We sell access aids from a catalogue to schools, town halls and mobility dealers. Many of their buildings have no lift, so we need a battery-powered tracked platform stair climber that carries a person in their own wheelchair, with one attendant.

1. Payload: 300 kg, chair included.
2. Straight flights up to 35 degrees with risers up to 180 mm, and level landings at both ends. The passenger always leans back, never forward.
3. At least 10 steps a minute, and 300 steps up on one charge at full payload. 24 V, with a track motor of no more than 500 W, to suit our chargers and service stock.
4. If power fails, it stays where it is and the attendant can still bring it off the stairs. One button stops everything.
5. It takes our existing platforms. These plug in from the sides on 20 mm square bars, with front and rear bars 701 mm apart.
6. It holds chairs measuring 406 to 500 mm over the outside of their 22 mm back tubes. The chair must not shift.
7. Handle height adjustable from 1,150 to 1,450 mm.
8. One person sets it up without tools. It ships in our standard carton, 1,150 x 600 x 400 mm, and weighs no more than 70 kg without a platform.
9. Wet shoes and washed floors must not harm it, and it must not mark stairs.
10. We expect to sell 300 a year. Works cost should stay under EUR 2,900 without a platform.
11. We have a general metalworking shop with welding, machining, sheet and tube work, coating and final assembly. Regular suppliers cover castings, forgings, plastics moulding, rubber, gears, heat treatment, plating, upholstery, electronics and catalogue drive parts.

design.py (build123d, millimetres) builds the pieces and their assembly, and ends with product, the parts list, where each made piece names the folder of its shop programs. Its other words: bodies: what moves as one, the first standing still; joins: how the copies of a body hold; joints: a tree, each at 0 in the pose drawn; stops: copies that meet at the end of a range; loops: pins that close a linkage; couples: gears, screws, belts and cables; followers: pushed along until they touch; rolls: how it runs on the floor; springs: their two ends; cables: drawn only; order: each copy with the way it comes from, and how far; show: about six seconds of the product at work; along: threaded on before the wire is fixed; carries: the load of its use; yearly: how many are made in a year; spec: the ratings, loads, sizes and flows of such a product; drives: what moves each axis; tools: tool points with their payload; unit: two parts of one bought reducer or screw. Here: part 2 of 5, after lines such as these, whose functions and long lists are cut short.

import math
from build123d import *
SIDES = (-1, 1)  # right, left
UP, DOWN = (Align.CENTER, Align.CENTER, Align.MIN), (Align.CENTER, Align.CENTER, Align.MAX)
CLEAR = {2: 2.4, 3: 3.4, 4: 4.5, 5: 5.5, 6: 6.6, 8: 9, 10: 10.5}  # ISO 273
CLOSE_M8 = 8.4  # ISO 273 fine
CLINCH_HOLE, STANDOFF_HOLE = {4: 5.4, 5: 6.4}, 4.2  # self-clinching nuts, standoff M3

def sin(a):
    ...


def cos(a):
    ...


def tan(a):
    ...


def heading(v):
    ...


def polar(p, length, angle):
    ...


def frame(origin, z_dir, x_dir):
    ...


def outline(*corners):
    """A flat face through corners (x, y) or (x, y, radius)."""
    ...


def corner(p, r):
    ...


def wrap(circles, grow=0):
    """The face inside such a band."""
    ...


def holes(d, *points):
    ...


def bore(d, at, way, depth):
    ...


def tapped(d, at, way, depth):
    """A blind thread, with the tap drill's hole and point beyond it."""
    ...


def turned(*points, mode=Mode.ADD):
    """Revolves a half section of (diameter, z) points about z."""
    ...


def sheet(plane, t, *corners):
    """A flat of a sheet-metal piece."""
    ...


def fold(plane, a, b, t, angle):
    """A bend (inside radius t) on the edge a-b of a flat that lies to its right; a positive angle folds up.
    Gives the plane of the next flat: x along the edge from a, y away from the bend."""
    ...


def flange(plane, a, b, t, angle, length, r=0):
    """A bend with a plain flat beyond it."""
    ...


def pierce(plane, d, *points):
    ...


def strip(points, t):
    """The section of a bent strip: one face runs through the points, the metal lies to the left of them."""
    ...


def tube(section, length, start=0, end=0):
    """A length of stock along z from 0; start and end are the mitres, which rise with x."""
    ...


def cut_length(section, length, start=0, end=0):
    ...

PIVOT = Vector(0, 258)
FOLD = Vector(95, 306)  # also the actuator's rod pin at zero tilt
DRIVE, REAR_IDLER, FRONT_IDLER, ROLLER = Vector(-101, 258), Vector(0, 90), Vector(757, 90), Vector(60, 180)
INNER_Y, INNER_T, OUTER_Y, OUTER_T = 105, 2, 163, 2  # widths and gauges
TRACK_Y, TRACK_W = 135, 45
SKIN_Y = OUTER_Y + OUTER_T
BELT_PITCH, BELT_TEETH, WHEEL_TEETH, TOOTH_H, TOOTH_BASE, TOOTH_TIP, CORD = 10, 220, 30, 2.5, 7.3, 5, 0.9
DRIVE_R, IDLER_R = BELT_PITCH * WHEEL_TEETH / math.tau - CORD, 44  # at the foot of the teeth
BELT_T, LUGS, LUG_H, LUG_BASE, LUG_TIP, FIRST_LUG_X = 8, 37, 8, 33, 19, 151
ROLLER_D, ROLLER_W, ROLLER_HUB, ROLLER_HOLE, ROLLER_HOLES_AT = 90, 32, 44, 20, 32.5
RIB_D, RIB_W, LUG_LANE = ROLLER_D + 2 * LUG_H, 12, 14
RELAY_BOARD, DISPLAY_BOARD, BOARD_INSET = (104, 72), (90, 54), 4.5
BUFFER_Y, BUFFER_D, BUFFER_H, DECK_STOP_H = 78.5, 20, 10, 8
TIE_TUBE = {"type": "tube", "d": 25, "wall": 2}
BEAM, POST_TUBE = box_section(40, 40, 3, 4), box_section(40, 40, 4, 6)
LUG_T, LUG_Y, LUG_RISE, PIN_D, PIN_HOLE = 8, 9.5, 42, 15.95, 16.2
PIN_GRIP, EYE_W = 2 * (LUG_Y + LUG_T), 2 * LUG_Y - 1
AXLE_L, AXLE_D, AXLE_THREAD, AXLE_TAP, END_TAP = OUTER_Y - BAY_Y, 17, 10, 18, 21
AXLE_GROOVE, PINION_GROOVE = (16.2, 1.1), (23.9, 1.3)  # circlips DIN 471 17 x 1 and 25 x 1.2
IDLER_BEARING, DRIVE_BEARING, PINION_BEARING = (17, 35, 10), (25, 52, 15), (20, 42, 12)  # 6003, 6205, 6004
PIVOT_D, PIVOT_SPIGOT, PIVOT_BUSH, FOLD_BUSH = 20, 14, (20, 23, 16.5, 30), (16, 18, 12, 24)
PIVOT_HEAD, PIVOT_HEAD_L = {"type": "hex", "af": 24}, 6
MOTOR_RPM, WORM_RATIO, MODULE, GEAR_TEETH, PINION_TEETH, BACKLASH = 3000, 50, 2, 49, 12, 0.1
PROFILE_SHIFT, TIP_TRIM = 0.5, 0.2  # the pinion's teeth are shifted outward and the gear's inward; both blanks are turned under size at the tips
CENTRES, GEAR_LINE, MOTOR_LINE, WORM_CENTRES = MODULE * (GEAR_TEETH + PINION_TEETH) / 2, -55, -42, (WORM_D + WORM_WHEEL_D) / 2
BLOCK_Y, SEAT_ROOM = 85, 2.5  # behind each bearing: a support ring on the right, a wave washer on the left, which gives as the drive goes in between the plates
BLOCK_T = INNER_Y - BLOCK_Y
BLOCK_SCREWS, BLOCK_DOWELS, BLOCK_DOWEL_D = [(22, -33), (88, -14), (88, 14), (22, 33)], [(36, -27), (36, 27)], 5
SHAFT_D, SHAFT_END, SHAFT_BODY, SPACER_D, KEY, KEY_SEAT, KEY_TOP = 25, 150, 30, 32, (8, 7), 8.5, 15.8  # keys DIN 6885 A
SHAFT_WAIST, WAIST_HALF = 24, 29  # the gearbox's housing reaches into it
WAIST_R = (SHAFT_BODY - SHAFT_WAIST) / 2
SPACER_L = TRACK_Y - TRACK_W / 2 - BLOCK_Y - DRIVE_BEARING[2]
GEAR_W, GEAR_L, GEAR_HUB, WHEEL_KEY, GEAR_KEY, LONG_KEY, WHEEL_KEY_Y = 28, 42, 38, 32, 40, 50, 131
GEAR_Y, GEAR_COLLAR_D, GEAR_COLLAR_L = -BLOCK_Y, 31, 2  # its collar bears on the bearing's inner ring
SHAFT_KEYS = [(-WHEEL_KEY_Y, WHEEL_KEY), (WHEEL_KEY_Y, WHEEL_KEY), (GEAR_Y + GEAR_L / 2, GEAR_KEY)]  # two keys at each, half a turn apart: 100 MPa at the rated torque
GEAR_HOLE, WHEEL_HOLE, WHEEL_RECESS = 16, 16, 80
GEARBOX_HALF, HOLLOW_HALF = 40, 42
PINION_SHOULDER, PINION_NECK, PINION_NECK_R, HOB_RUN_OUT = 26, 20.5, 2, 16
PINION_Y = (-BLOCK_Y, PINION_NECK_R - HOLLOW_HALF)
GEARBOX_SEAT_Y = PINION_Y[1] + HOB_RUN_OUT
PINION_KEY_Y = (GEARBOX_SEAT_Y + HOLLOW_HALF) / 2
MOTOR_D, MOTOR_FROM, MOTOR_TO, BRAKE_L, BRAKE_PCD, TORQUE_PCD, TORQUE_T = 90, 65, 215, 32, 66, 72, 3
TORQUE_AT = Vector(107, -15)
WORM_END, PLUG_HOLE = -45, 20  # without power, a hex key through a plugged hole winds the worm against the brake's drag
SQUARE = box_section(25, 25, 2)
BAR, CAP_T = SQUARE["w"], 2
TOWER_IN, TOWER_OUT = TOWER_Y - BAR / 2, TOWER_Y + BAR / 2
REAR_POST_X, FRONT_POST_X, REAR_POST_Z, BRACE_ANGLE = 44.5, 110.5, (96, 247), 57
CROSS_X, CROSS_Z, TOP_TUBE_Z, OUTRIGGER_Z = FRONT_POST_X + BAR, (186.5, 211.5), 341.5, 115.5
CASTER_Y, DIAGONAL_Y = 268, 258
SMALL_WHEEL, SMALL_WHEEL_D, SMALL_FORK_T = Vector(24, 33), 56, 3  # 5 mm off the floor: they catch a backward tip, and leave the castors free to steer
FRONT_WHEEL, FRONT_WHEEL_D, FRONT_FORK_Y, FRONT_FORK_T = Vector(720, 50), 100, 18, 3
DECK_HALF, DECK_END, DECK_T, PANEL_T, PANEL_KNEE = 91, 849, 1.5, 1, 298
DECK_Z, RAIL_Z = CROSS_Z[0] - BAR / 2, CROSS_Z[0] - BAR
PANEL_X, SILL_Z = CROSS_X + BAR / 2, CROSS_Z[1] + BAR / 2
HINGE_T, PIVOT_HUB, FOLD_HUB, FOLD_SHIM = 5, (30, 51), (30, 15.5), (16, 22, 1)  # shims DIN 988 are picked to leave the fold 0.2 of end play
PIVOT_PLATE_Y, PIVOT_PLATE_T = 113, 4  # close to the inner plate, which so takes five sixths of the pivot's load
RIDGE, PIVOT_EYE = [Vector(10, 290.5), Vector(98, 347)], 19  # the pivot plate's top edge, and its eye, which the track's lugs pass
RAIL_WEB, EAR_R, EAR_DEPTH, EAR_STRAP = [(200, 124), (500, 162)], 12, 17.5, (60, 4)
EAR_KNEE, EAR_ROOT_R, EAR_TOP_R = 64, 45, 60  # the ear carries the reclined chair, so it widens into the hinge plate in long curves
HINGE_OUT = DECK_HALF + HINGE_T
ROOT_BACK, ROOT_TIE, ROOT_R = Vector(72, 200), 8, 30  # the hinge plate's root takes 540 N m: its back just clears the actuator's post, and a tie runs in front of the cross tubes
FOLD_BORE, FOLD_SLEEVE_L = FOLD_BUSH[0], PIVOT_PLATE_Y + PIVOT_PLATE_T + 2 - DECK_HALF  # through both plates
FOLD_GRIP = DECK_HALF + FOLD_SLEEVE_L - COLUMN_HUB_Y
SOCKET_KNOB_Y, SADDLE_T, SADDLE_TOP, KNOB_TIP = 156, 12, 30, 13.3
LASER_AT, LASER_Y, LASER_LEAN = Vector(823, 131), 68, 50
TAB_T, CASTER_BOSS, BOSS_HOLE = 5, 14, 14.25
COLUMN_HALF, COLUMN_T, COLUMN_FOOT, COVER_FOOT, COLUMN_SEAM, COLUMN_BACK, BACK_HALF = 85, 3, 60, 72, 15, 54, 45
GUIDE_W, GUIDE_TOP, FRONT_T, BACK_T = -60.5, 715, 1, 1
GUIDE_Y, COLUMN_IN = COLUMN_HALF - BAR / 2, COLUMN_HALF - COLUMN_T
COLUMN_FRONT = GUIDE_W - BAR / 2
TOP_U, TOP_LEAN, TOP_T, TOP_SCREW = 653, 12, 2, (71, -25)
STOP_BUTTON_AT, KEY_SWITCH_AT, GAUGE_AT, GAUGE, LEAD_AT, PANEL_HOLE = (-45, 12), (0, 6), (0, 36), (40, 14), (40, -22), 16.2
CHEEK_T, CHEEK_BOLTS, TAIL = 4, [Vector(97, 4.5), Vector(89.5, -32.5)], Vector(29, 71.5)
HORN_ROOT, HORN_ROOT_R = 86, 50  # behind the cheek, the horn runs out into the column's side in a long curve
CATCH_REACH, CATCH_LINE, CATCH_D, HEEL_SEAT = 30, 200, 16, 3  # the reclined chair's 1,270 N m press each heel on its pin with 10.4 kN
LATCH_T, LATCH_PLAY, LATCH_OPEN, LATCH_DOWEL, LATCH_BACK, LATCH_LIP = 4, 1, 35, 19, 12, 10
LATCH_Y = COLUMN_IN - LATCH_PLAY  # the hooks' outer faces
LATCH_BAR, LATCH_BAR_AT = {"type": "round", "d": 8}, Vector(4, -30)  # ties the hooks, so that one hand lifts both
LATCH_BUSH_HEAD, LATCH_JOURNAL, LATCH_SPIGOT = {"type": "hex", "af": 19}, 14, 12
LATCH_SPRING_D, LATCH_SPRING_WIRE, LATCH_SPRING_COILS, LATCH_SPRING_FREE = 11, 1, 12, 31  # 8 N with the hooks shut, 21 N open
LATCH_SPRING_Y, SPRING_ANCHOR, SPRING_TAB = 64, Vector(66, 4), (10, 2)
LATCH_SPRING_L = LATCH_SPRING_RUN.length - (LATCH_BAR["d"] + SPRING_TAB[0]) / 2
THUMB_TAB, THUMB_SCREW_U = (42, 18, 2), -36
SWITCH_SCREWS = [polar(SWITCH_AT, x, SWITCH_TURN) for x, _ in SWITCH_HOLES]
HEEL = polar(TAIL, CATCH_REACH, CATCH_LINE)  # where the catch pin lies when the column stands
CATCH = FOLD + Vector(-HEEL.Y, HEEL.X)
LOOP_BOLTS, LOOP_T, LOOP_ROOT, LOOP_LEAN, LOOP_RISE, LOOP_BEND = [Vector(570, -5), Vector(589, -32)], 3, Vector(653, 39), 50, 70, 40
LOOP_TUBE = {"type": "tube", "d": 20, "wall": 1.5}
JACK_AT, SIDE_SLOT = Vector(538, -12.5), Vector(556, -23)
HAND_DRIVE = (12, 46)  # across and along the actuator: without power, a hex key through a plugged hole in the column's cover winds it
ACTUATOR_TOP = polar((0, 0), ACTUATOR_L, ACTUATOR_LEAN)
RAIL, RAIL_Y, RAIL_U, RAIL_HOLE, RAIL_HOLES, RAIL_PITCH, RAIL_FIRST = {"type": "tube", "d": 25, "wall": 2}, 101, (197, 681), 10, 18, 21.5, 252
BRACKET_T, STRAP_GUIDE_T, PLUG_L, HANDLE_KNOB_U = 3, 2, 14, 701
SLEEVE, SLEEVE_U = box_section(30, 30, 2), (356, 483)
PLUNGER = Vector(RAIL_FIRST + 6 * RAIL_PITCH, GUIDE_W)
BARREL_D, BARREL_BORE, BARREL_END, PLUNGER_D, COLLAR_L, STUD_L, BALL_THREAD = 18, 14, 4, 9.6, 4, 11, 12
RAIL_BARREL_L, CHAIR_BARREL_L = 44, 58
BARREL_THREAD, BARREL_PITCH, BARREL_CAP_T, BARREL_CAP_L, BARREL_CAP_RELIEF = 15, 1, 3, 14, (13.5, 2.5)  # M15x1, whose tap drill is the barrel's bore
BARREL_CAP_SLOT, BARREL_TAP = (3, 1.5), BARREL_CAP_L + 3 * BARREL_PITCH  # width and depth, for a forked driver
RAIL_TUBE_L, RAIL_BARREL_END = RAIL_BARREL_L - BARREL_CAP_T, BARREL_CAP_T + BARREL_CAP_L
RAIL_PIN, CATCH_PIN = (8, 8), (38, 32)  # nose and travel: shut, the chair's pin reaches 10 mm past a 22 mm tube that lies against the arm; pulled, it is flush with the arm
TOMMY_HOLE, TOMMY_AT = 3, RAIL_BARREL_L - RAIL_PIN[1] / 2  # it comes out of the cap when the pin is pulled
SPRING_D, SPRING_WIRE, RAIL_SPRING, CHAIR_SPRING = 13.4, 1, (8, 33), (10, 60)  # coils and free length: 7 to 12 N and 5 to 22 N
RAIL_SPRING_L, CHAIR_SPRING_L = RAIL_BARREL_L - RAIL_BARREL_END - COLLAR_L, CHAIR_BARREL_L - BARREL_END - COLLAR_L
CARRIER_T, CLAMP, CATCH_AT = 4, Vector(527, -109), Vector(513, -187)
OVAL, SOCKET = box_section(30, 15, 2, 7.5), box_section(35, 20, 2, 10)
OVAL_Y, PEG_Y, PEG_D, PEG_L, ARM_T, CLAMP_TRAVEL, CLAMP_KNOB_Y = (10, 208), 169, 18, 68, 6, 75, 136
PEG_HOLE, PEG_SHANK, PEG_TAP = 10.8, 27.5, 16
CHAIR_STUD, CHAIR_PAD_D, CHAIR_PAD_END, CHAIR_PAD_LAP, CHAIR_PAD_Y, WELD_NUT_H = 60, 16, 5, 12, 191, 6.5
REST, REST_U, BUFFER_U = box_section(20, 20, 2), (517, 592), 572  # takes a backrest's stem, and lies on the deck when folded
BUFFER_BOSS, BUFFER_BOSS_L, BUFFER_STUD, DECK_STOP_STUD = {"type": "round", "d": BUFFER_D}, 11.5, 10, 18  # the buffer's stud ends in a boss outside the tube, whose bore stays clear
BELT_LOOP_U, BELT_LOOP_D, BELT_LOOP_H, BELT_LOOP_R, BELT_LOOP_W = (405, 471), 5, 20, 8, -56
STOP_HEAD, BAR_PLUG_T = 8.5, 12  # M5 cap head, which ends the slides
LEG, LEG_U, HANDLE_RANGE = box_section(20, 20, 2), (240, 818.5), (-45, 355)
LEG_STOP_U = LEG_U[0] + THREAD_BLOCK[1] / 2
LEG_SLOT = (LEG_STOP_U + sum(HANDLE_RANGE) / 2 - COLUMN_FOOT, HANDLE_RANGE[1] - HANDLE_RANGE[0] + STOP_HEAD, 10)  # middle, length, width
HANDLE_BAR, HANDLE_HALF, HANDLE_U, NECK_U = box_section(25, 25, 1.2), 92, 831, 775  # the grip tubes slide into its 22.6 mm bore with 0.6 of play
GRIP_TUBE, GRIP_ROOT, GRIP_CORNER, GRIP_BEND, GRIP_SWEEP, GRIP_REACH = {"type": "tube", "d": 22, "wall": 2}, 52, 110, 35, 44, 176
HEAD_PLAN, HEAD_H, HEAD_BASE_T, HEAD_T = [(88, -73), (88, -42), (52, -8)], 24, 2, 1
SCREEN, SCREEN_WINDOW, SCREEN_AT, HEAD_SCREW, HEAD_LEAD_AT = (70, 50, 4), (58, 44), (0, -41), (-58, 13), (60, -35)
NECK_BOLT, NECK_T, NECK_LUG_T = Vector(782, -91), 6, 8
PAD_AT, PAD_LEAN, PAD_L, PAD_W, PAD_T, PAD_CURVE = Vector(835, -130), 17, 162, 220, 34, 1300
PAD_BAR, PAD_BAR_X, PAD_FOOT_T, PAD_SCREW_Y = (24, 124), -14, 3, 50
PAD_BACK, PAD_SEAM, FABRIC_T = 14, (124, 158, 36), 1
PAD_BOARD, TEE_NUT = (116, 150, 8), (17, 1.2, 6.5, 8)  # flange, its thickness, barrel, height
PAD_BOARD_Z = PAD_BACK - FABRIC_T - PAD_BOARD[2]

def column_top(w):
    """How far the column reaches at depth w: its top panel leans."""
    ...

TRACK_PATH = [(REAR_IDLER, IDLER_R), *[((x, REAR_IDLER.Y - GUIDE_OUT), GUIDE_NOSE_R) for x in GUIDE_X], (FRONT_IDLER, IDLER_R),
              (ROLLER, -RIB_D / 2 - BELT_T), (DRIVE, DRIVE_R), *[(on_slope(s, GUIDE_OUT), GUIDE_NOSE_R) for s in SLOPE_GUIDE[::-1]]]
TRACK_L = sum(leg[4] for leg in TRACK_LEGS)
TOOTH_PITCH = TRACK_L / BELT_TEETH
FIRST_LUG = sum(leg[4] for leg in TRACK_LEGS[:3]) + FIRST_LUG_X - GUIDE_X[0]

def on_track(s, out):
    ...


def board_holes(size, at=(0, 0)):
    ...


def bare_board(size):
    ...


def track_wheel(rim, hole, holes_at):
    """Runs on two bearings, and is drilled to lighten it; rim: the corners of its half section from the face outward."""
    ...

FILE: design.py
def make_hold_down_roller():
    hub = [(ROLLER_HUB - 1, TRACK_W / 2), (ROLLER_HUB, TRACK_W / 2 - 0.5), (ROLLER_HUB, ROLLER_W / 2)]
    shoulder = [(ROLLER_D - 2, ROLLER_W / 2), (ROLLER_D, ROLLER_W / 2 - 1), (ROLLER_D, RIB_W / 2)]
    return track_wheel([*hub, *shoulder, (RIB_D - 2, RIB_W / 2), (RIB_D, RIB_W / 2 - 1)], ROLLER_HOLE, ROLLER_HOLES_AT)


def make_track():
    def block(s, base, tip, root, top):
        return outline(on_track(s - base / 2, root), on_track(s - tip / 2, top), on_track(s + tip / 2, top), on_track(s + base / 2, root), on_track(s, BELT_T / 2))

    with BuildPart() as track:
        with BuildSketch():
            add(wrap(TRACK_PATH, BELT_T))
            add(wrap(TRACK_PATH), mode=Mode.SUBTRACT)
            add([block(FIRST_LUG + k * TOOTH_PITCH, TOOTH_BASE + 1, TOOTH_TIP, 1, -TOOTH_H) for k in range(BELT_TEETH)])
        extrude(amount=TRACK_W / 2, both=True)
        with BuildSketch(*[Plane.XY.offset(z) for z in (-TRACK_W / 2, LUG_LANE / 2)]):
            add([block(FIRST_LUG + k * TRACK_L / LUGS, LUG_BASE + 2, LUG_TIP, BELT_T - 1, BELT_T + LUG_H) for k in range(LUGS)])
        extrude(amount=(TRACK_W - LUG_LANE) / 2)
    return track.part


# ================================================================ track drive
def drive_wheel_section():
    """AT10 pulley bar: a groove lies on +x."""
    floor = DRIVE_R - TOOTH_H - 0.1
    mouth, root = math.degrees(3.9 / DRIVE_R), math.degrees(2.7 / floor)
    groove = [(DRIVE_R, -mouth), (floor, -root), (floor, root), (DRIVE_R, mouth)]
    return [tuple(polar((0, 0), r, a + k * 360 / WHEEL_TEETH))[:2] for k in range(WHEEL_TEETH) for r, a in groove]


def hub_keyways(length):
    Box(2 * KEY_TOP, KEY[0], length, align=UP, mode=Mode.SUBTRACT)


def shaft_keyway(z, length, s=1):
    with BuildSketch(Plane.YZ.offset(s * KEY_SEAT)) as slot:
        with Locations((0, z)):
            SlotOverall(length, KEY[0], rotation=90)
    extrude(slot.sketch, amount=s * KEY[1], mode=Mode.SUBTRACT)


WHEEL_HUB_L = SHAFT_END + 0.5 - (TRACK_Y - TRACK_W / 2)


def make_drive_wheel():
    with BuildPart() as wheel:
        with BuildSketch():
            Polygon(*drive_wheel_section(), align=None)
        extrude(amount=TRACK_W)
        turned((0, 0), (SHAFT_D, 0), (SHAFT_D, WHEEL_HUB_L - 0.5), (SHAFT_D + 1, WHEEL_HUB_L), (WHEEL_RECESS, WHEEL_HUB_L), (WHEEL_RECESS, TRACK_W), (0, TRACK_W), mode=Mode.SUBTRACT)
        hub_keyways(WHEEL_HUB_L)
        with PolarLocations(30, 8, start_angle=22.5):
            Hole(WHEEL_HOLE / 2)
    return wheel.part


def neck(d, start, end, r):
    """Turns a shaft down to d between two shoulders, with a radius at each."""
    turned((2 * d, start), (d, start, r), (d, end, r), (2 * d, end), mode=Mode.SUBTRACT)


def make_drive_shaft():
    step = GEAR_Y + GEAR_L
    with BuildPart() as shaft:
        turned((0, -SHAFT_END), (SHAFT_D - 2, -SHAFT_END), (SHAFT_D, 1 - SHAFT_END), (SHAFT_D, step), (SHAFT_BODY, step),
               (SHAFT_BODY, BLOCK_Y), (SHAFT_D, BLOCK_Y), (SHAFT_D, SHAFT_END - 1), (SHAFT_D - 2, SHAFT_END), (0, SHAFT_END))
        neck(SHAFT_WAIST, -WAIST_HALF, WAIST_HALF, WAIST_R)
        for s in SIDES:
            tapped(10, (0, 0, s * SHAFT_END), (0, 0, -s), END_TAP)
            for z, length in SHAFT_KEYS:
                shaft_keyway(z, length, s)
    return shaft.part


def make_shaft_spacer():
    with BuildPart() as spacer:
        turned((SHAFT_D + 0.1, 0), (SPACER_D - 1, 0), (SPACER_D, 0.5), (SPACER_D, SPACER_L - 0.5), (SPACER_D - 1, SPACER_L), (SHAFT_D + 0.1, SPACER_L))
    return spacer.part


def tip_radius(count, shift):
    return MODULE * (count / 2 + 1 + shift) - TIP_TRIM


def involute_teeth(count, shift):
    """A spur gear's face, pressure angle 20 degrees, with a tooth on +x."""
    pitch = MODULE * count / 2
    base, tip, root = pitch * cos(20), tip_radius(count, shift), pitch - (1.25 - shift) * MODULE
    thickness = MODULE * (math.pi / 2 + 2 * shift * tan(20)) - BACKLASH

    def half_angle(r):
        roll = math.acos(min(base / r, 1))
        return math.degrees(thickness / (2 * pitch) + tan(20) - math.radians(20) - math.tan(roll) + roll)

    radii = [root + (tip - root) * k / 6 for k in range(7)]
    edges = []
    for k in range(count):
        middle, following = k * 360 / count, (k + 1) * 360 / count
        rise, fall = ([polar((0, 0), r, middle + s * half_angle(r)) for r in radii] for s in SIDES)
        edges += [Edge.make_spline(rise), Edge.make_three_point_arc(rise[-1], polar((0, 0), tip, middle), fall[-1]), Edge.make_spline(fall[::-1]),
                  Edge.make_three_point_arc(fall[0], polar((0, 0), root, (middle + following) / 2), polar((0, 0), root, following - half_angle(root)))]
    return Face(Wire(edges))


def make_drive_gear():
    """Runs in open-gear grease under the hood."""
    with BuildPart() as gear:
        with BuildSketch(Plane.XY.offset(GEAR_COLLAR_L)):
            add(involute_teeth(GEAR_TEETH, -PROFILE_SHIFT))
            with PolarLocations(29, 6, start_angle=30):
                Circle(GEAR_HOLE / 2, mode=Mode.SUBTRACT)
        extrude(amount=GEAR_W)
        turned((0, 0), (GEAR_COLLAR_D, 0), (GEAR_COLLAR_D, GEAR_COLLAR_L), (GEAR_HUB, GEAR_COLLAR_L), (GEAR_HUB, GEAR_L - 1), (GEAR_HUB - 2, GEAR_L), (0, GEAR_L))
        turned((0, 0), (SHAFT_D + 1, 0), (SHAFT_D, 0.5), (SHAFT_D, GEAR_L - 0.5), (SHAFT_D + 1, GEAR_L), (0, GEAR_L), mode=Mode.SUBTRACT)
        hub_keyways(GEAR_L)
    return gear.part


def make_pinion_shaft():
    journal, end, (groove, slot) = PINION_BEARING[0], BLOCK_Y + PINION_BEARING[2], PINION_GROOVE
    blank = 2 * tip_radius(PINION_TEETH, PROFILE_SHIFT) + 1
    with BuildPart() as shaft:
        with BuildSketch(Plane.XY.offset(PINION_Y[0])):
            add(involute_teeth(PINION_TEETH, PROFILE_SHIFT))
        extrude(amount=PINION_Y[1] - PINION_Y[0])
        turned((PINION_SHOULDER, PINION_Y[0]), (blank, PINION_Y[0]), (blank, PINION_Y[0] + (blank - PINION_SHOULDER) / 2), mode=Mode.SUBTRACT)
        turned((0, -end), (journal - 2, -end), (journal, 1 - end), (journal, PINION_Y[1]),
               (SHAFT_D, PINION_Y[1]), (SHAFT_D, HOLLOW_HALF), (groove, HOLLOW_HALF), (groove, HOLLOW_HALF + slot),
               (SHAFT_D, HOLLOW_HALF + slot), (SHAFT_D, BLOCK_Y - 0.5), (SHAFT_D - 1, BLOCK_Y), (journal, BLOCK_Y), (journal, end - 1), (journal - 2, end), (0, end))
        neck(PINION_NECK, -HOLLOW_HALF, GEARBOX_SEAT_Y, PINION_NECK_R)
        shaft_keyway(PINION_KEY_Y, LONG_KEY)
    return shaft.part


BLOCK_SEATS = [((0, 0), DRIVE_BEARING), ((CENTRES, 0), PINION_BEARING)]
BLOCK_LIP = 3.5


def make_bearing_block():
    """The bearings go in from z = BLOCK_T; the face z = 0 lies on the side plate."""
    with BuildPart() as block:
        with BuildSketch():
            add(wrap([((0, 0), 33), *[(p, 8) for p in BLOCK_SCREWS]]))
            holes(6, *BLOCK_SCREWS)
            holes(BLOCK_DOWEL_D, *BLOCK_DOWELS)
            for centre, (_, outside, _) in BLOCK_SEATS:
                holes(outside - 2 * BLOCK_LIP, centre)
        extrude(amount=BLOCK_T)
        for centre, (_, outside, width) in BLOCK_SEATS:
            bore(outside, (*centre, BLOCK_T), (0, 0, -1), width + SEAT_ROOM)
    return block.part


def make_torque_arm():
    with BuildPart() as arm:
        with BuildSketch():
            add(wrap([((0, 0), 44), (TORQUE_AT, 23)]))
            holes(46, (0, 0))
            with PolarLocations(TORQUE_PCD / 2, 4, start_angle=45):
                Circle(CLEAR[6] / 2, mode=Mode.SUBTRACT)
            with Locations(TORQUE_AT + Vector(20, 0)):
                SlotCenterToCenter(40, TIE_TUBE["d"] + 0.6, mode=Mode.SUBTRACT)
        extrude(amount=TORQUE_T)
    return arm.part


def hexagon(section, z, length):
    with BuildSketch(Plane.XY.offset(z)) as flats:
        RegularPolygon(section["af"] / 2, 6, major_radius=False)
    extrude(flats.sketch, amount=length)


def make_pivot_pin():
    """Goes in from between the side plates, where a spanner holds it; its spigot lies in the outer plate."""
    d, shoulder, end = PIVOT_D - 0.04, OUTER_Y - INNER_Y, SKIN_Y - INNER_Y - 0.3
    with BuildPart() as pin:
        turned((0, 0), (d, 0), (d, shoulder - 1), (d - 2, shoulder), (PIVOT_SPIGOT, shoulder), (PIVOT_SPIGOT, end), (0, end))
        hexagon(PIVOT_HEAD, 0, -PIVOT_HEAD_L)
        tapped(AXLE_THREAD, (0, 0, end), (0, 0, -1), END_TAP)
    return pin.part


def headed_pin(grip):
    groove, slot = 12, 1.35  # E-clip DIN 6799 12
    with BuildPart() as pin:
        turned((0, 4), (21, 4), (22, 3.5), (22, 0), (PIN_D, 0), (PIN_D, -grip - 0.2), (groove, -grip - 0.2), (groove, -grip - 0.2 - slot),
               (PIN_D, -grip - 0.2 - slot), (PIN_D, -grip - 4.5), (PIN_D - 2, -grip - 5.5), (0, -grip - 5.5))
    return pin.part


def make_hinge_pin():
    return headed_pin(PIN_GRIP)


def make_fold_pin():
    """The frame's long sleeve holds it square, so the column's bush bears evenly: 54 MPa under 10.4 kN, and 210 MPa in the pin."""
    return headed_pin(FOLD_GRIP)


# ================================================================ tilt frame
RUNG_L = FRONT_POST_X - REAR_POST_X - BAR
BRACE_MITRE = (90 - BRACE_ANGLE) / 2
DIAGONAL = Vector(FRONT_POST_X - BAR / 2 - REAR_POST_X - 3, DIAGONAL_Y - TOWER_OUT)


def make_cross_tube():
    """Its open ends take the 20 mm square bars under a platform's rear end."""
    return cut_length(SQUARE, 2 * TOWER_OUT)


def make_front_post():
    return cut_length(SQUARE, TOP_TUBE_Z - OUTRIGGER_Z - BAR)


def make_rear_post():
    return cut_length(SQUARE, REAR_POST_Z[1] - REAR_POST_Z[0], 0, -BRACE_MITRE)


def make_brace():
    return cut_length(SQUARE, (RUNG_L + BAR / 2) / cos(BRACE_ANGLE), BRACE_MITRE, -BRACE_ANGLE)


def make_rung():
    return cut_length(SQUARE, RUNG_L)


def make_socket_tube():
    """Takes the 20 mm square stub of an accessory, and none of the platform's load; the knob presses on the stub's corner."""
    length = TOWER_OUT - HINGE_OUT
    with BuildPart() as socket:
        tube(SQUARE, length)
        bore(CLEAR[8], (0, 0, SOCKET_KNOB_Y - HINGE_OUT), (1, 1, 0), BAR)
    return socket.part


def make_outrigger():
    with BuildPart() as arm:
        tube(SQUARE, CASTER_Y + BAR / 2 - TOWER_IN)
        bore(BOSS_HOLE, (0, -BAR / 2, CASTER_Y - TOWER_IN), (0, 1, 0), BAR)
    return arm.part


def make_caster_boss():
    """Keeps the castor's screw from crushing the tube; its welds are dressed flush."""
    return ring(CLEAR[8], CASTER_BOSS, BAR)


def make_outrigger_cap():
    with BuildPart() as cap:
        with BuildSketch():
            RectangleRounded(BAR, BAR, SQUARE["r"])
        extrude(amount=CAP_T)
    return cap.part


def make_diagonal():
    return cut_length(SQUARE, DIAGONAL.length, 90 - heading(DIAGONAL), -heading(DIAGONAL))


def make_deck_rail():
    return cut_length(SQUARE, DECK_END - BAR - CROSS_X + BAR / 2)


def make_nose_tube():
    """Its open ends take the 20 mm square bars under a platform's front end."""
    return cut_length(SQUARE, 2 * DECK_HALF)


def make_deck_brace():
    return cut_length(SQUARE, 2 * (DECK_HALF - BAR))


def make_deck():
    with BuildPart() as deck:
        with BuildSketch():
            Rectangle(DECK_END - 2 - PANEL_X - PANEL_T, 2 * DECK_HALF - 4, align=(Align.MIN, Align.CENTER))
        extrude(amount=DECK_T)
    return deck.part


def make_deck_sill():
    """Covers the cross tubes' front between the hinge plates."""
    with BuildPart() as sill:
        with BuildSketch():
            Rectangle(2 * DECK_HALF - 1, SILL_Z - DECK_Z, align=(Align.CENTER, Align.MIN))
        extrude(amount=PANEL_T)
    return sill.part


def make_tower_panel():
    top = Vector(FRONT_POST_X + BAR / 2, TOP_TUBE_Z + BAR / 2 - 3)
    with BuildPart() as panel:
        with BuildSketch(Plane.XZ):
            add(strip([top, (PANEL_X, PANEL_KNEE), (PANEL_X, DECK_Z)], PANEL_T))
        extrude(amount=(TOWER_OUT - HINGE_OUT) / 2, both=True)
    return panel.part

def make_hinge_plate():
    """Its ear carries the catch pin; its long arm is the deck rail's web. The cross tubes pass through a closed window, so their thin walls carry none of the deck's moment."""
    back, top, front = CROSS_X - BAR / 2, TOP_TUBE_Z + BAR / 2, PANEL_X + ROOT_TIE
    (root, low), (tip, high) = RAIL_WEB
    with BuildPart() as plate:
        with BuildSketch():
            add(outline((CATCH.X - EAR_R, CATCH.Y - EAR_DEPTH, EAR_R), (EAR_KNEE, CATCH.Y - EAR_DEPTH, EAR_ROOT_R), (94, 262, 20), corner(ROOT_BACK, 40), (88, 150, 40), (132, low, 40), (root, low, 40),
                        (tip, high, 3), (tip, DECK_Z, 3), (front, DECK_Z, ROOT_R), (front, SILL_Z + ROOT_TIE, 40), (PANEL_X, PANEL_KNEE, 3), (back, top, 3),
                        (back - BAR - 3, top, 3), (back - BAR - 5, top - 9, 3), (CATCH.X + 18, CATCH.Y + EAR_R, EAR_TOP_R), (CATCH.X - EAR_R, CATCH.Y + EAR_R, EAR_R)))
            with Locations((CROSS_X, sum(CROSS_Z) / 2)):
                RectangleRounded(BAR + 0.4, 2 * BAR + 0.4, SQUARE["r"], mode=Mode.SUBTRACT)
            holes(FOLD_HUB[0] + 0.2, FOLD)
            holes(CATCH_D + 0.2, CATCH)
        extrude(amount=HINGE_T)
    return plate.part


def make_ear_strap():
    """Ties the hinge plate's ear to the pivot plate, so that both carry the catch pin."""
    with BuildPart() as strap:
        with BuildSketch():
            Rectangle(EAR_STRAP[0], PIVOT_PLATE_Y - HINGE_OUT, align=(Align.MIN, Align.CENTER))
        extrude(amount=EAR_STRAP[1])
    return strap.part


def make_pivot_plate():
    back, low = CROSS_X - BAR / 2, TOP_TUBE_Z - BAR / 2
    with BuildPart() as plate:
        with BuildSketch():
            add(outline(corner(RIDGE[0], 30), polar(PIVOT, PIVOT_EYE, 130), polar(PIVOT, PIVOT_EYE, 255), (back - 20, SILL_Z - 14), (back, SILL_Z - BAR - 6), (back, SILL_Z), (PANEL_X, SILL_Z), (PANEL_X, PANEL_KNEE, 3), (back + 6, low),
                        (back - BAR, low), RIDGE[1]))
            with Locations(PIVOT):
                Circle(PIVOT_EYE)
            holes(PIVOT_HUB[0] + 0.2, PIVOT)
            holes(ROLLER_D + 8, ROLLER)
            holes(FOLD_HUB[0] + 0.2, FOLD)
            holes(CATCH_D + 0.2, CATCH)
        extrude(amount=PIVOT_PLATE_T)
    return plate.part


def hub(d, length, inside):
    with BuildPart() as ring:
        turned((inside + 1, 0), (d - 1, 0), (d, 0.5), (d, length - 0.5), (d - 1, length), (inside + 1, length), (inside, length - 0.5), (inside, 0.5))
    return ring.part


def make_pivot_hub():
    return hub(*PIVOT_HUB, PIVOT_BUSH[1])


def make_fold_hub():
    return hub(*FOLD_HUB, FOLD_BUSH[1])


def make_fold_sleeve():
    """Welded into hinge plate and pivot plate, which share the pin's moment; its bore is greased."""
    return hub(FOLD_HUB[0], FOLD_SLEEVE_L, FOLD_BORE)


CATCH_L = PIVOT_PLATE_Y + PIVOT_PLATE_T - LATCH_Y + LATCH_T + 3


def make_catch_pin():
    with BuildPart() as pin:
        turned((0, 0), (CATCH_D, 0), (CATCH_D, CATCH_L - 1), (CATCH_D - 2, CATCH_L), (0, CATCH_L))
    return pin.part


def make_knob_saddle():
    """Sits on a square tube's corner; x runs out from the tube's middle."""
    apex, half = BAR / math.sqrt(2), 9
    with BuildPart() as saddle:
        with BuildSketch():
            add(outline((apex, 0), (apex - 6, -6), (apex - 6, -half), (SADDLE_TOP, -half, 2), (SADDLE_TOP, half, 2), (apex - 6, half), (apex - 6, 6)))
        extrude(amount=SADDLE_T / 2, both=True)
        bore(8, (0, 0, 0), (1, 0, 0), SADDLE_TOP)
    return saddle.part


def make_wheel_fork():
    with BuildPart() as fork:
        with BuildSketch():
            add(outline((REAR_POST_X - BAR / 2, REAR_POST_Z[0]), (REAR_POST_X - BAR / 2, SMALL_WHEEL.Y + 28, 20), (SMALL_WHEEL.X - 17, SMALL_WHEEL.Y - 3, 10), (SMALL_WHEEL.X + 6, SMALL_WHEEL.Y - 16, 10),
                        (REAR_POST_X + BAR / 2, SMALL_WHEEL.Y + 20, 20), (REAR_POST_X + BAR / 2, REAR_POST_Z[0])))
            holes(CLEAR[6], SMALL_WHEEL)
        extrude(amount=SMALL_FORK_T)
    return fork.part


def make_front_fork():
    rise = RAIL_Z - BAR / 2 - FRONT_WHEEL.Y
    with BuildPart() as fork:
        with BuildSketch():
            add(outline((-13, -13, 12), (13, -13, 12), (24, rise + 20, 3), (BAR / 2, rise + 20), (BAR / 2, rise), (-BAR / 2, rise), (-BAR / 2, rise + 20), (-24, rise + 20, 3)))
            holes(CLEAR[8], (0, 0))
        extrude(amount=FRONT_FORK_T)
    return fork.part


def make_laser_bracket():
    top = RAIL_Z - BAR / 2
    with BuildPart() as bracket:
        with BuildSketch():
            add(outline((DECK_END - 2, top), (812, top), (806, 137, 2), (822, 120, 1)))
            holes(5, LASER_AT)
        extrude(amount=TAB_T)
    return bracket.part


# ================================================================ column
LATCH_PIN, HEEL_U = polar(TAIL, LATCH_DOWEL, -45), HEEL.X + CATCH_D / 2 - HEEL_SEAT


def heel_seat():
    holes(CATCH_D + 1, HEEL - Vector(0.5, 0))


def make_column_side():
    """Upright, its horn stands on the catch pin, so the chair's load passes no screw."""
    low, eye = GUIDE_W + BAR / 2, 25
    with BuildPart() as plate:
        with BuildSketch():
            add(outline((-eye, 14, eye - 5), (-eye, -eye + 4, eye - 5), (COLUMN_FOOT, low), (column_top(low), low), (column_top(COLUMN_SEAM), COLUMN_SEAM), (HORN_ROOT, COLUMN_SEAM, HORN_ROOT_R),
                        (58, 50, 20), (TAIL.X + 9, TAIL.Y + 13, 12), (HEEL_U, TAIL.Y + 10, 3), (HEEL_U, HEEL.Y - 12, 4)))
            heel_seat()
            holes(LATCH_SPIGOT + 0.2, TAIL)
            holes(CLEAR[4], LATCH_PIN)
            holes(CLEAR[2], *SWITCH_SCREWS)
            holes(FOLD_HUB[0] + 0.2, (0, 0))
            holes(CLOSE_M8, *CHEEK_BOLTS)
            holes(CLEAR[8], *LOOP_BOLTS)
            holes(8.2, JACK_AT)
            with Locations(SIDE_SLOT):
                SlotCenterToCenter(12, 16, rotation=80, mode=Mode.SUBTRACT)
        extrude(amount=COLUMN_T)
    return plate.part


def guide_tube(s):
    """The handlebar's stop screw runs in the slot; y points to the column's back."""
    with BuildPart() as guide:
        tube(SQUARE, GUIDE_TOP - COLUMN_FOOT)
        with BuildSketch(Plane.XZ.offset(-BAR / 2)):
            with Locations((0, LEG_SLOT[0])):
                SlotOverall(*LEG_SLOT[1:], rotation=90)
        extrude(amount=SQUARE["wall"], mode=Mode.SUBTRACT)
        bore(CLEAR[8], (0, 0, HANDLE_KNOB_U - COLUMN_FOOT), (s, 1, 0), BAR)
    return guide.part


def make_guide_tube_right():
    return guide_tube(-1)


def make_guide_tube_left():
    return guide_tube(1)


def make_column_front():
    with BuildPart() as front:
        with BuildSketch():
            Rectangle(column_top(COLUMN_FRONT + 2 + FRONT_T) - COLUMN_FOOT, 2 * (COLUMN_HALF - BAR), align=(Align.MIN, Align.CENTER))
        extrude(amount=FRONT_T)
    return front.part


def make_column_beam():
    return cut_length(BEAM, 2 * COLUMN_IN)


COVER_PLUG = frame((ACTUATOR_TOP.X - HAND_DRIVE[1], (BACK_HALF + COLUMN_IN) / 2, COLUMN_BACK - (COLUMN_IN - BACK_HALF) / 2), (0, 1, 1), (1, 0, 0))


def make_column_cover():
    """The back, two chamfers and two lips; the upper bolts of cheeks and loop handle screw into the lips' tabs."""
    t, set_back = BACK_T, 2 * BACK_T * tan(22.5)
    drop = COLUMN_IN - BACK_HALF
    back, half = Plane.XY.offset(COLUMN_BACK - t), BACK_HALF - set_back
    slant, lip_top = drop / cos(45) - 2 * set_back, COLUMN_BACK - drop - set_back
    ends = (column_top(COLUMN_BACK), column_top(lip_top + 2.5))
    with BuildPart() as cover:
        sheet(back, t, (COVER_FOOT, -half), (ends[0], -half), (ends[0], half), (COVER_FOOT, half))
        for s in SIDES:
            short, long = ends[0] - COVER_FOOT, ends[1] - COVER_FOOT
            chamfer_face = fold(back, *[(COVER_FOOT, s * half), (ends[0], s * half)][::s], t, -45)
            foot = 0 if s > 0 else short
            sheet(chamfer_face, t, (foot, 0), (foot + s * short, 0), (foot + s * long, slant), (foot, slant))
            lip = fold(chamfer_face, *[(foot, slant), (foot + s * long, slant)][::s], t, -45)
            foot, edge = (0 if s > 0 else long), 12
            tabs = [(b.X - COVER_FOOT, lip_top - b.Y) for b in (CHEEK_BOLTS[0], LOOP_BOLTS[0])]
            rim = [(0, 0), (0, edge)] + [p for u, v in tabs for p in ((u - 12, edge), (u - 12, v + 11, 4), (u + 12, v + 11, 4), (u + 12, edge))] + [(long, edge), (long, 0)]
            sheet(lip, t, *[(foot + s * u, *rest) for u, *rest in rim])
            pierce(lip, CLEAR[8], *[(foot + s * u, v) for u, v in tabs])
        bore(PLUG_HOLE, COVER_PLUG.position, (0, -1, -1), 4)
    return cover.part


def make_top_panel():
    back, seam, step, front = (w / cos(TOP_LEAN) for w in (COLUMN_BACK + 0.5, COLUMN_SEAM, GUIDE_W + BAR / 2 + 1, COLUMN_FRONT + 1))
    half = [(COLUMN_HALF - BAR - 1, front, 2), (COLUMN_HALF - BAR - 1, step), (COLUMN_HALF, step, 2), (COLUMN_HALF, seam, 4), (BACK_HALF, back, 4)]
    with BuildPart() as panel:
        with BuildSketch():
            add(outline(*half, *[(-x, *rest) for x, *rest in half[::-1]]))
            holes(PANEL_HOLE, STOP_BUTTON_AT, KEY_SWITCH_AT)
            holes(12, LEAD_AT)
            holes(CLEAR[5], *[(s * TOP_SCREW[0], TOP_SCREW[1]) for s in SIDES])
            with Locations(GAUGE_AT):
                Rectangle(*GAUGE, mode=Mode.SUBTRACT)
        extrude(amount=TOP_T)
    return panel.part


def make_panel_tab():
    reach = COLUMN_IN - TOP_SCREW[0]
    with BuildPart() as tab:
        with BuildSketch():
            add(outline((reach, -10), (reach, 10), (-9, 10, 4), (-9, -10, 4)))
            holes(5, (0, 0))
        extrude(amount=-TAB_T)
    return tab.part


def make_cheek_right():
    """Doubles the column's horn; the latch's bush passes through both. A rounded rib stiffens its back."""
    low = CHEEK_BOLTS[1]
    a, b = Vector(60, 56), Vector(126, -13)
    with BuildPart() as cheek:
        with BuildSketch():
            add(outline((HEEL_U, TAIL.Y + 11, 3), (TAIL.X + 9, TAIL.Y + 15, 12), a, b, (125, -26, 20), (low.X + 19, low.Y - 17), (low.X - 20, low.Y), (73, -8), (66, 18, 40), (46, 47, 20), (HEEL_U, HEEL.Y - 12, 3)))
            with Locations(low):
                Circle(26)
            heel_seat()
            holes(CLOSE_M8, *CHEEK_BOLTS)
            holes(LATCH_SPIGOT + 0.2, TAIL)
            holes(4, LATCH_PIN)
        extrude(amount=CHEEK_T)
        way, length = heading(b - a), (b - a).length - 6
        rib = fold(Plane.XY, polar(a, 4, way), polar(b, -2, way), CHEEK_T, 60)
        sheet(rib, CHEEK_T, (0, 0), (length, 0), (length, 9), (length - 24, 18, 60), (0, 9))  # its ends stay long enough to lie across the die
    return cheek.part


def make_cheek_left():
    return mirror(make_cheek_right(), about=Plane.XY)


def make_latch_right():
    """A hook that turns about the origin, so the pin's pull can't open it. The pin meets its nose 40 degrees off the pivot and lifts it; the lip stiffens its back."""
    heel, toe = (-62, LATCH_BACK), (-14, LATCH_BACK)
    nose = [(-30, -20), (-34.5, -23, 1), (-49, -19, 35), (-63, -9, 2)]
    with BuildPart() as latch:
        with BuildSketch():
            add(outline(heel, (20, LATCH_BACK, 10), (30, -12, 8), (10, -39, 8), (-5, -38, 7), (-9, -24), *nose))
            holes(LATCH_JOURNAL + 0.4, (0, 0))
            holes(LATCH_BAR["d"] + 0.2, LATCH_BAR_AT)
            add(SlotArc(CenterArc((0, 0), CATCH_REACH, CATCH_LINE - 1, LATCH_OPEN + 5, mode=Mode.PRIVATE), CATCH_D + 0.8, mode=Mode.PRIVATE), mode=Mode.SUBTRACT)
            add(SlotArc(CenterArc((0, 0), LATCH_DOWEL, -45, LATCH_OPEN, mode=Mode.PRIVATE), 4.2, mode=Mode.PRIVATE), mode=Mode.SUBTRACT)
        extrude(amount=-LATCH_T)
        flange(Plane.XY.offset(-LATCH_T), heel, toe, LATCH_T, 90, LATCH_LIP, 3)
    return latch.part


THUMB_SEAT = frame((THUMB_SCREW_U, LATCH_BACK + LATCH_T, -LATCH_T - LATCH_LIP / 2), (0, -1, 0), (-1, 0, 0))  # under the lip, to save height in the carton


def make_latch_left():
    with BuildPart() as latch:
        add(mirror(make_latch_right(), about=Plane.XY, mode=Mode.PRIVATE))
        bore(4, THUMB_SEAT.position, (0, 1, 0), LATCH_T)
    return latch.part


def make_thumb_tab():
    with BuildPart() as tab:
        with BuildSketch():
            with Locations((0, (THUMB_TAB[1] - LATCH_LIP) / 2)):
                RectangleRounded(*THUMB_TAB[:2], 3)
            holes(CLEAR[4], (0, 0))
        extrude(amount=THUMB_TAB[2])
    return tab.part


def make_latch_bar():
    return cut_length(LATCH_BAR, 2 * LATCH_Y)


def make_latch_bush():
    """Its shoulder is drawn against the column's horn."""
    journal, spigot, head = LATCH_T + 2 * LATCH_PLAY, COLUMN_T + CHEEK_T - 0.5, 4
    with BuildPart() as bush:
        turned((0, -journal), (LATCH_JOURNAL, -journal), (LATCH_JOURNAL, 0), (LATCH_SPIGOT, 0), (LATCH_SPIGOT, spigot - 0.5), (LATCH_SPIGOT - 1, spigot), (0, spigot))
        hexagon(LATCH_BUSH_HEAD, -journal, -head)
        bore(8, (0, 0, spigot), (0, 0, -1), spigot + journal + head)
    return bush.part


def make_spring_tab():
    (width, t), reach = SPRING_TAB, COLUMN_IN - LATCH_SPRING_Y
    with BuildPart() as tab:
        with BuildSketch():
            add(outline((reach, -width / 2), (reach, width / 2), (-7, width / 2, 1), (-7, -width / 2, 1)))
            holes(4, (0, 0))
        extrude(amount=t / 2, both=True)
    return tab.part


def coil_spring(d, wire, length):
    with BuildPart() as spring:
        with BuildSketch():
            Circle(d / 2)
            Circle(d / 2 - wire, mode=Mode.SUBTRACT)
        extrude(amount=length)
    return spring.part


def make_latch_spring():
    """Hooked round the latch's bar and into the tab."""
    return coil_spring(LATCH_SPRING_D, LATCH_SPRING_WIRE, LATCH_SPRING_L)


LOOP_HALF = COLUMN_HALF - LOOP_TUBE["d"] / 2


def make_loop_handle():
    with BuildPart() as loop:
        with BuildLine():
            FilletPolyline((0, -LOOP_HALF), (LOOP_RISE, -LOOP_HALF), (LOOP_RISE, LOOP_HALF), (0, LOOP_HALF), radius=LOOP_BEND)
        with BuildSketch(Plane.YZ):
            with Locations((-LOOP_HALF, 0)):
                Circle(LOOP_TUBE["d"] / 2)
                Circle(LOOP_TUBE["d"] / 2 - LOOP_TUBE["wall"], mode=Mode.SUBTRACT)
        sweep()
    return loop.part


def make_loop_plate():
    upper, lower = LOOP_BOLTS
    tip = [polar(polar(LOOP_ROOT, 14, LOOP_LEAN), k * 12, LOOP_LEAN + 90) for k in SIDES]
    with BuildPart() as plate:
        with BuildSketch():
            add(outline((upper.X - 18, upper.Y + 8, 11), (lower.X - 3, lower.Y - 17, 11), (612, -24, 20), corner(tip[0], 3), corner(tip[1], 3), (606, 13, 20)))
            holes(CLEAR[8], *LOOP_BOLTS)
        extrude(amount=LOOP_T)
    return plate.part


def make_clamp_rail():
    with BuildPart() as rail:
        tube(RAIL, RAIL_U[1] - RAIL_U[0])
        for k in range(RAIL_HOLES):
            bore(RAIL_HOLE, (0, 0, RAIL_FIRST + k * RAIL_PITCH - RAIL_U[0]), (1, 0, 0), RAIL["d"])
    return rail.part


def make_rail_plug():
    d = RAIL["d"] - 2 * RAIL["wall"] - 0.1
    with BuildPart() as plug:
        turned((8, 0), (d, 0), (d, PLUG_L - 1), (d - 2, PLUG_L), (8, PLUG_L))
    return plug.part


BRACKET_HALF = RAIL_Y - COLUMN_HALF


def make_rail_bracket():
    """Stops the sleeve, and lets the carrier plate pass."""
    reach = SLEEVE["w"] / 2 - 0.5
    with BuildPart() as foot:
        with BuildSketch():
            add(outline((-BRACKET_HALF, -13), (reach, -13, 8), (reach, 13, 8), (-BRACKET_HALF, 13)))
            holes(CLEAR[8], (0, 0))
        extrude(amount=BRACKET_T)
    return foot.part


def make_strap_guide():
    """The tongue guides a chair's strap; the edge lies against the guide tube."""
    with BuildPart() as head:
        with BuildSketch():
            half = [(BRACKET_HALF - 2, -16), (BRACKET_HALF - 2, -5), (BRACKET_HALF, -3), (BRACKET_HALF, 13, 1)]
            add(outline(*half, *[(-x, *rest) for x, *rest in half[::-1]]))
            holes(CLEAR[8], (0, 0))
        extrude(amount=STRAP_GUIDE_T)
        flange(Plane.XY, (10, -16), (-10, -16), STRAP_GUIDE_T, -30, 16, 3)
    return head.part


# ================================================================ chair clamps
def make_carrier_sleeve():
    """A jig pin through both walls holds the barrel square for welding."""
    with BuildPart() as sleeve:
        tube(SLEEVE, SLEEVE_U[1] - SLEEVE_U[0])
        bore(BARREL_BORE + 0.5, (-SLEEVE["w"] / 2, 0, PLUNGER.X - SLEEVE_U[0]), (1, 0, 0), SLEEVE["w"])
    return sleeve.part


def make_carrier_plate():
    with BuildPart() as plate:
        with BuildSketch():
            add(outline((395, -65, 3), (395, -85, 3), (505, -123, 10), (551, -123, 8), (553, -98, 8), (543, -79, 6), (490, -65, 10)))
            with Locations(CLAMP):
                SlotOverall(SOCKET["w"] + 0.4, SOCKET["h"] + 0.4, mode=Mode.SUBTRACT)
        extrude(amount=CARRIER_T)
    return plate.part


SOCKET_HALF, CLAMP_STOP_Y = PEG_Y - PEG_D / 2, OVAL_Y[0] + BAR_PLUG_T / 2
SOCKET_SLOT = (CLAMP_STOP_Y + CLAMP_TRAVEL / 2, CLAMP_TRAVEL + STOP_HEAD, 10)  # middle, length, width


def make_clamp_socket():
    """Runs across the column and ties the two sleeves into one carrier; the slots lie in its edge, where the chair's weight doesn't bend it."""
    with BuildPart() as socket:
        tube(SOCKET, 2 * SOCKET_HALF)
        with BuildSketch(Plane.YZ.offset(-SOCKET["w"] / 2)):
            with Locations(*[(0, SOCKET_HALF + s * SOCKET_SLOT[0]) for s in SIDES]):
                SlotOverall(*SOCKET_SLOT[1:], rotation=90)
        extrude(amount=SOCKET_SLOT[2] / 2, mode=Mode.SUBTRACT)
        for s in SIDES:
            bore(CLEAR[8], (0, 0, SOCKET_HALF + s * CLAMP_KNOB_Y), (1, 0, 0), SOCKET["w"])
    return socket.part


def make_backrest_tube():
    return cut_length(REST, REST_U[1] - REST_U[0])


def make_buffer_boss():
    return ring(6, BUFFER_D, BUFFER_BOSS_L)


def make_belt_loop():
    span = BELT_LOOP_U[1] - BELT_LOOP_U[0]
    with BuildPart() as loop:
        with BuildLine(Plane.XZ):
            FilletPolyline((0, 0), (0, BELT_LOOP_H), (span, BELT_LOOP_H), (span, 0), radius=BELT_LOOP_R)
        with BuildSketch():
            Circle(BELT_LOOP_D / 2)
        sweep()
    return loop.part


def make_rail_barrel():
    thread_end = RAIL_TUBE_L - BARREL_TAP
    with BuildPart() as barrel:
        turned((BARREL_BORE, 0), (BARREL_D, 0), (BARREL_D, RAIL_TUBE_L), (BARREL_THREAD, RAIL_TUBE_L), (BARREL_THREAD, thread_end), (BARREL_BORE, thread_end))
    return barrel.part


def make_barrel_cap():
    """Guides the pin's stem and seats the spring. Its flange is drawn tight on the barrel's end, with thread lock; the bore is greased."""
    (neck, relief), guide = BARREL_CAP_RELIEF, PLUNGER_D + 0.2
    with BuildPart() as cap:
        turned((guide, -BARREL_CAP_L), (neck, -BARREL_CAP_L), (BARREL_THREAD, (BARREL_THREAD - neck) / 2 - BARREL_CAP_L), (BARREL_THREAD, -relief), (neck, -relief), (neck, 0),
               (BARREL_D, 0), (BARREL_D, BARREL_CAP_T - 1), (BARREL_D - 2, BARREL_CAP_T), (guide, BARREL_CAP_T))
        with Locations((0, 0, BARREL_CAP_T)):
            Box(2 * BARREL_D, *BARREL_CAP_SLOT, align=DOWN, mode=Mode.SUBTRACT)
    return cap.part


def make_chair_barrel():
    seat = CHAIR_BARREL_L - BARREL_END
    with BuildPart() as barrel:
        turned((BARREL_BORE, 0), (BARREL_D, 0), (BARREL_D, CHAIR_BARREL_L - 1), (BARREL_D - 2, CHAIR_BARREL_L), (PLUNGER_D + 0.2, CHAIR_BARREL_L), (PLUNGER_D + 0.2, seat), (BARREL_BORE, seat))
    return barrel.part


def plunger_pin(d, barrel, spring, nose, travel):
    """The step inside the spring ends the pull; the ball knob ends the return."""
    step, collar, end = COLLAR_L + spring - travel, BARREL_BORE - 0.2, barrel + STUD_L
    turned((0, -nose), (d - 2, -nose), (d, 1 - nose), *([(d, 0), (collar, 0)] if d < collar else []), (collar, COLLAR_L), (11, COLLAR_L), (11, step), (PLUNGER_D, step),
           (PLUNGER_D, barrel), (6.2, barrel), (6.2, barrel + 2.5), (8, barrel + 2.5), (8, end - 1), (6, end), (0, end))


def make_rail_pin():
    """A tommy bar in the cross hole holds it while the ball knob is drawn tight."""
    with BuildPart() as pin:
        plunger_pin(PLUNGER_D, RAIL_BARREL_L, RAIL_SPRING_L, *RAIL_PIN)
        bore(TOMMY_HOLE, (-PLUNGER_D / 2, 0, TOMMY_AT), (1, 0, 0), PLUNGER_D)
    return pin.part


def make_chair_pin():
    with BuildPart() as pin:
        plunger_pin(BARREL_BORE - 0.2, CHAIR_BARREL_L, CHAIR_SPRING_L, *CATCH_PIN)
    return pin.part


def make_plunger_spring():
    return coil_spring(SPRING_D, SPRING_WIRE, RAIL_SPRING_L)


def make_chair_spring():
    return coil_spring(SPRING_D, SPRING_WIRE, CHAIR_SPRING_L)


def make_clamp_bar():
    with BuildPart() as bar:
        tube(OVAL, OVAL_Y[1] - OVAL_Y[0])
        bore(PEG_HOLE, (-OVAL["w"] / 2, 0, PEG_Y - OVAL_Y[0]), (1, 0, 0), OVAL["w"])
        bore(CLEAR[5], (0, 0, CLAMP_STOP_Y - OVAL_Y[0]), (-1, 0, 0), OVAL["w"])
        bore(CLEAR[8], (0, -OVAL["h"] / 2, CHAIR_PAD_Y - OVAL_Y[0]), (0, 1, 0), OVAL["h"])
    return bar.part


def oval_plug(t):
    with BuildPart() as plug:
        with BuildSketch():
            SlotOverall(OVAL["w"] - 2 * OVAL["wall"] - 0.1, OVAL["h"] - 2 * OVAL["wall"] - 0.1)
        extrude(amount=t)
    return plug.part


def make_bar_cap():
    return oval_plug(CAP_T)


def make_bar_plug():
    with BuildPart() as plug:
        add(oval_plug(BAR_PLUG_T))
        bore(5, (-OVAL["w"] / 2, 0, BAR_PLUG_T / 2), (1, 0, 0), OVAL["w"])
    return plug.part


def make_clamp_arm():
    with BuildPart() as arm:
        with BuildSketch():
            add(outline((CLAMP.X + 25, CLAMP.Y + 13, 11), (CLAMP.X - 21, CLAMP.Y + 13, 9), (CATCH_AT.X - 12, CATCH_AT.Y - 12, 10), (CATCH_AT.X + 10, CATCH_AT.Y - 12, 10)))
            with Locations(CLAMP):
                SlotOverall(OVAL["w"] + 0.2, OVAL["h"] + 0.2, mode=Mode.SUBTRACT)
            holes(BARREL_BORE + 0.5, CATCH_AT)
        extrude(amount=ARM_T)
    return arm.part


def make_clamp_peg():
    """Stands on the inner side of the chair's push handle; its shank lies in both walls of the bar."""
    shank = PEG_HOLE - 0.1
    with BuildPart() as peg:
        turned((0, -PEG_SHANK), (shank - 0.6, -PEG_SHANK), (shank, 0.3 - PEG_SHANK), (shank, 0), (PEG_D, 0), (PEG_D, PEG_L - 1), (PEG_D - 2, PEG_L), (0, PEG_L))
        tapped(8, (0, 0, -PEG_SHANK), (0, 0, 1), PEG_TAP)
    return peg.part


# ================================================================ handlebar and headrest
def make_handle_leg():
    with BuildPart() as leg:
        tube(LEG, LEG_U[1] - LEG_U[0])
        bore(CLEAR[5], (0, 0, LEG_STOP_U - LEG_U[0]), (0, 1, 0), LEG["h"])
    return leg.part


def make_handle_bar():
    return cut_length(HANDLE_BAR, 2 * HANDLE_HALF)


def make_neck_tube():
    return cut_length(LEG, 2 * GUIDE_Y - LEG["w"])


def make_grip_tube():
    """Grips and pods fit 22 mm handlebar tube."""
    elbow = Vector(GRIP_CORNER - GRIP_ROOT, 0)
    with BuildPart() as bar:
        with BuildLine():
            FilletPolyline((0, 0), elbow, polar(elbow, GRIP_REACH, GRIP_SWEEP), radius=GRIP_BEND)
        with BuildSketch(Plane.YZ):
            Circle(GRIP_TUBE["d"] / 2)
            Circle(GRIP_TUBE["d"] / 2 - GRIP_TUBE["wall"], mode=Mode.SUBTRACT)
        sweep()
    return bar.part


def make_display_base():
    (half, front), (_, knee), (narrow, rear) = HEAD_PLAN
    t, (y, z) = HEAD_BASE_T, HEAD_SCREW
    edge = half + HEAD_T - 2 * t
    with BuildPart() as base:
        sheet(Plane.XY, t, (-edge, front, 2), (edge, front, 2), (edge, knee), (narrow, rear), (-narrow, rear), (-edge, knee))
        for s in SIDES:
            tab = flange(Plane.XY, *[(s * edge, y + 10), (s * edge, y - 10)][::s], t, 90, z + 3, 4)
            pierce(tab, CLINCH_HOLE[4], (10, z - 2 * t))
        pierce(Plane.XY, STANDOFF_HOLE, *board_holes(DISPLAY_BOARD, SCREEN_AT))
        pierce(Plane.XY, 12, *[(s * HEAD_LEAD_AT[0], HEAD_LEAD_AT[1]) for s in SIDES])
    return base.part


def make_display_cover():
    plan = [Vector(p) for p in [(-x, y) for x, y in HEAD_PLAN] + HEAD_PLAN[::-1]]
    top, wall = Plane.XY.offset(HEAD_H - HEAD_T), HEAD_H - 2 * HEAD_T
    with BuildPart() as cover:
        sheet(top, HEAD_T, *plan)
        for a, b in zip(plan, plan[1:] + plan[:1]):
            flange(top, polar(a, 0.5, heading(b - a)), polar(b, -0.5, heading(b - a)), HEAD_T, -90, wall)
        with BuildSketch(top):
            with Locations(SCREEN_AT):
                RectangleRounded(*SCREEN_WINDOW, 2)
        extrude(amount=HEAD_T, mode=Mode.SUBTRACT)
        for s in SIDES:
            bore(CLEAR[4], (s * HEAD_PLAN[0][0], *HEAD_SCREW), (s, 0, 0), 4)
    return cover.part


def make_display_board():
    return bare_board(DISPLAY_BOARD)


NECK_FACE = GUIDE_W - LEG["h"] / 2


def make_neck_lug():
    with BuildPart() as lug:
        with BuildSketch():
            add(outline((NECK_U - 9, NECK_FACE), (NECK_U - 9, NECK_BOLT.Y - 12, 8), (NECK_BOLT.X + 13, NECK_BOLT.Y - 12, 8), (NECK_U + 9, NECK_FACE)))
            holes(8, NECK_BOLT)
        extrude(amount=NECK_LUG_T)
    return lug.part


def make_neck_arm():
    foot = polar(polar(PAD_AT, PAD_BACK + PAD_FOOT_T, PAD_LEAN + 90), PAD_BAR_X, PAD_LEAN)
    with BuildPart() as arm:
        with BuildSketch():
            add(outline((752, NECK_FACE), (772, -96, 40), polar(foot, -11, PAD_LEAN), polar(foot, 10, PAD_LEAN), (794, -88, 20), (788, NECK_FACE)))
            holes(CLEAR[8], NECK_BOLT)
        extrude(amount=NECK_T)
    return arm.part


PAD_SCREWS = [(PAD_BAR_X, s * PAD_SCREW_Y) for s in SIDES]

def make_neck_foot():
    with BuildPart() as foot:
        with BuildSketch():
            SlotOverall(PAD_BAR[1], PAD_BAR[0], rotation=90)
            holes(CLEAR[5], (0, -PAD_SCREW_Y), (0, PAD_SCREW_Y))
        extrude(amount=PAD_FOOT_T)
    return foot.part


def make_pad_board():
    with BuildPart() as board:
        with BuildSketch():
            RectangleRounded(*PAD_BOARD[:2], 30)
            holes(TEE_NUT[2], *PAD_SCREWS)
        extrude(amount=PAD_BOARD[2])
    return board.part


def cushion(inset):
    """The headrest's shape, so far under its cover: its ends curve toward the head, and z points to its flat back."""
    with BuildPart() as pad:
        for k in range(-7, 8):
            share = sin(k * 12)
            y, length, thick = share * (PAD_W / 2 - inset), (PAD_L - 2 * inset) * (1 - abs(share) ** 3.5) ** (1 / 3.5), PAD_T * (1 - share ** 10) ** (1 / 2.5) - 2 * inset
            with BuildSketch(Plane.XZ.offset(-y)):
                with Locations((0, -y * y / (2 * PAD_CURVE))):
                    RectangleRounded(length, thick, 0.48 * thick)
        loft()
        split(bisect_by=Plane.XY.offset(PAD_BACK - inset), keep=Keep.BOTTOM)
    return pad.part


def make_headrest():
    """The foam; the board lies in its back."""
    with BuildPart() as pad:
        add(cushion(FABRIC_T))
        with BuildSketch(Plane.XY.offset(PAD_BOARD_Z)):
            RectangleRounded(PAD_BOARD[0] + 0.4, PAD_BOARD[1] + 0.4, 30.2)
        extrude(amount=PAD_T, taper=-2, mode=Mode.SUBTRACT)
        for p in PAD_SCREWS:
            bore(TEE_NUT[0] + 1, (*p, PAD_BOARD_Z), (0, 0, -1), 2)
    return pad.part


def make_pad_cover_front():
    """Mesh, stretched round the cushion's rim and sewn to the back panel."""
    with BuildPart() as cover:
        add(cushion(0))
        add(cushion(FABRIC_T), mode=Mode.SUBTRACT)
        with BuildSketch(Plane.XY.offset(PAD_BOARD_Z)):
            RectangleRounded(*PAD_SEAM)
        extrude(amount=PAD_T, mode=Mode.SUBTRACT)
    return cover.part
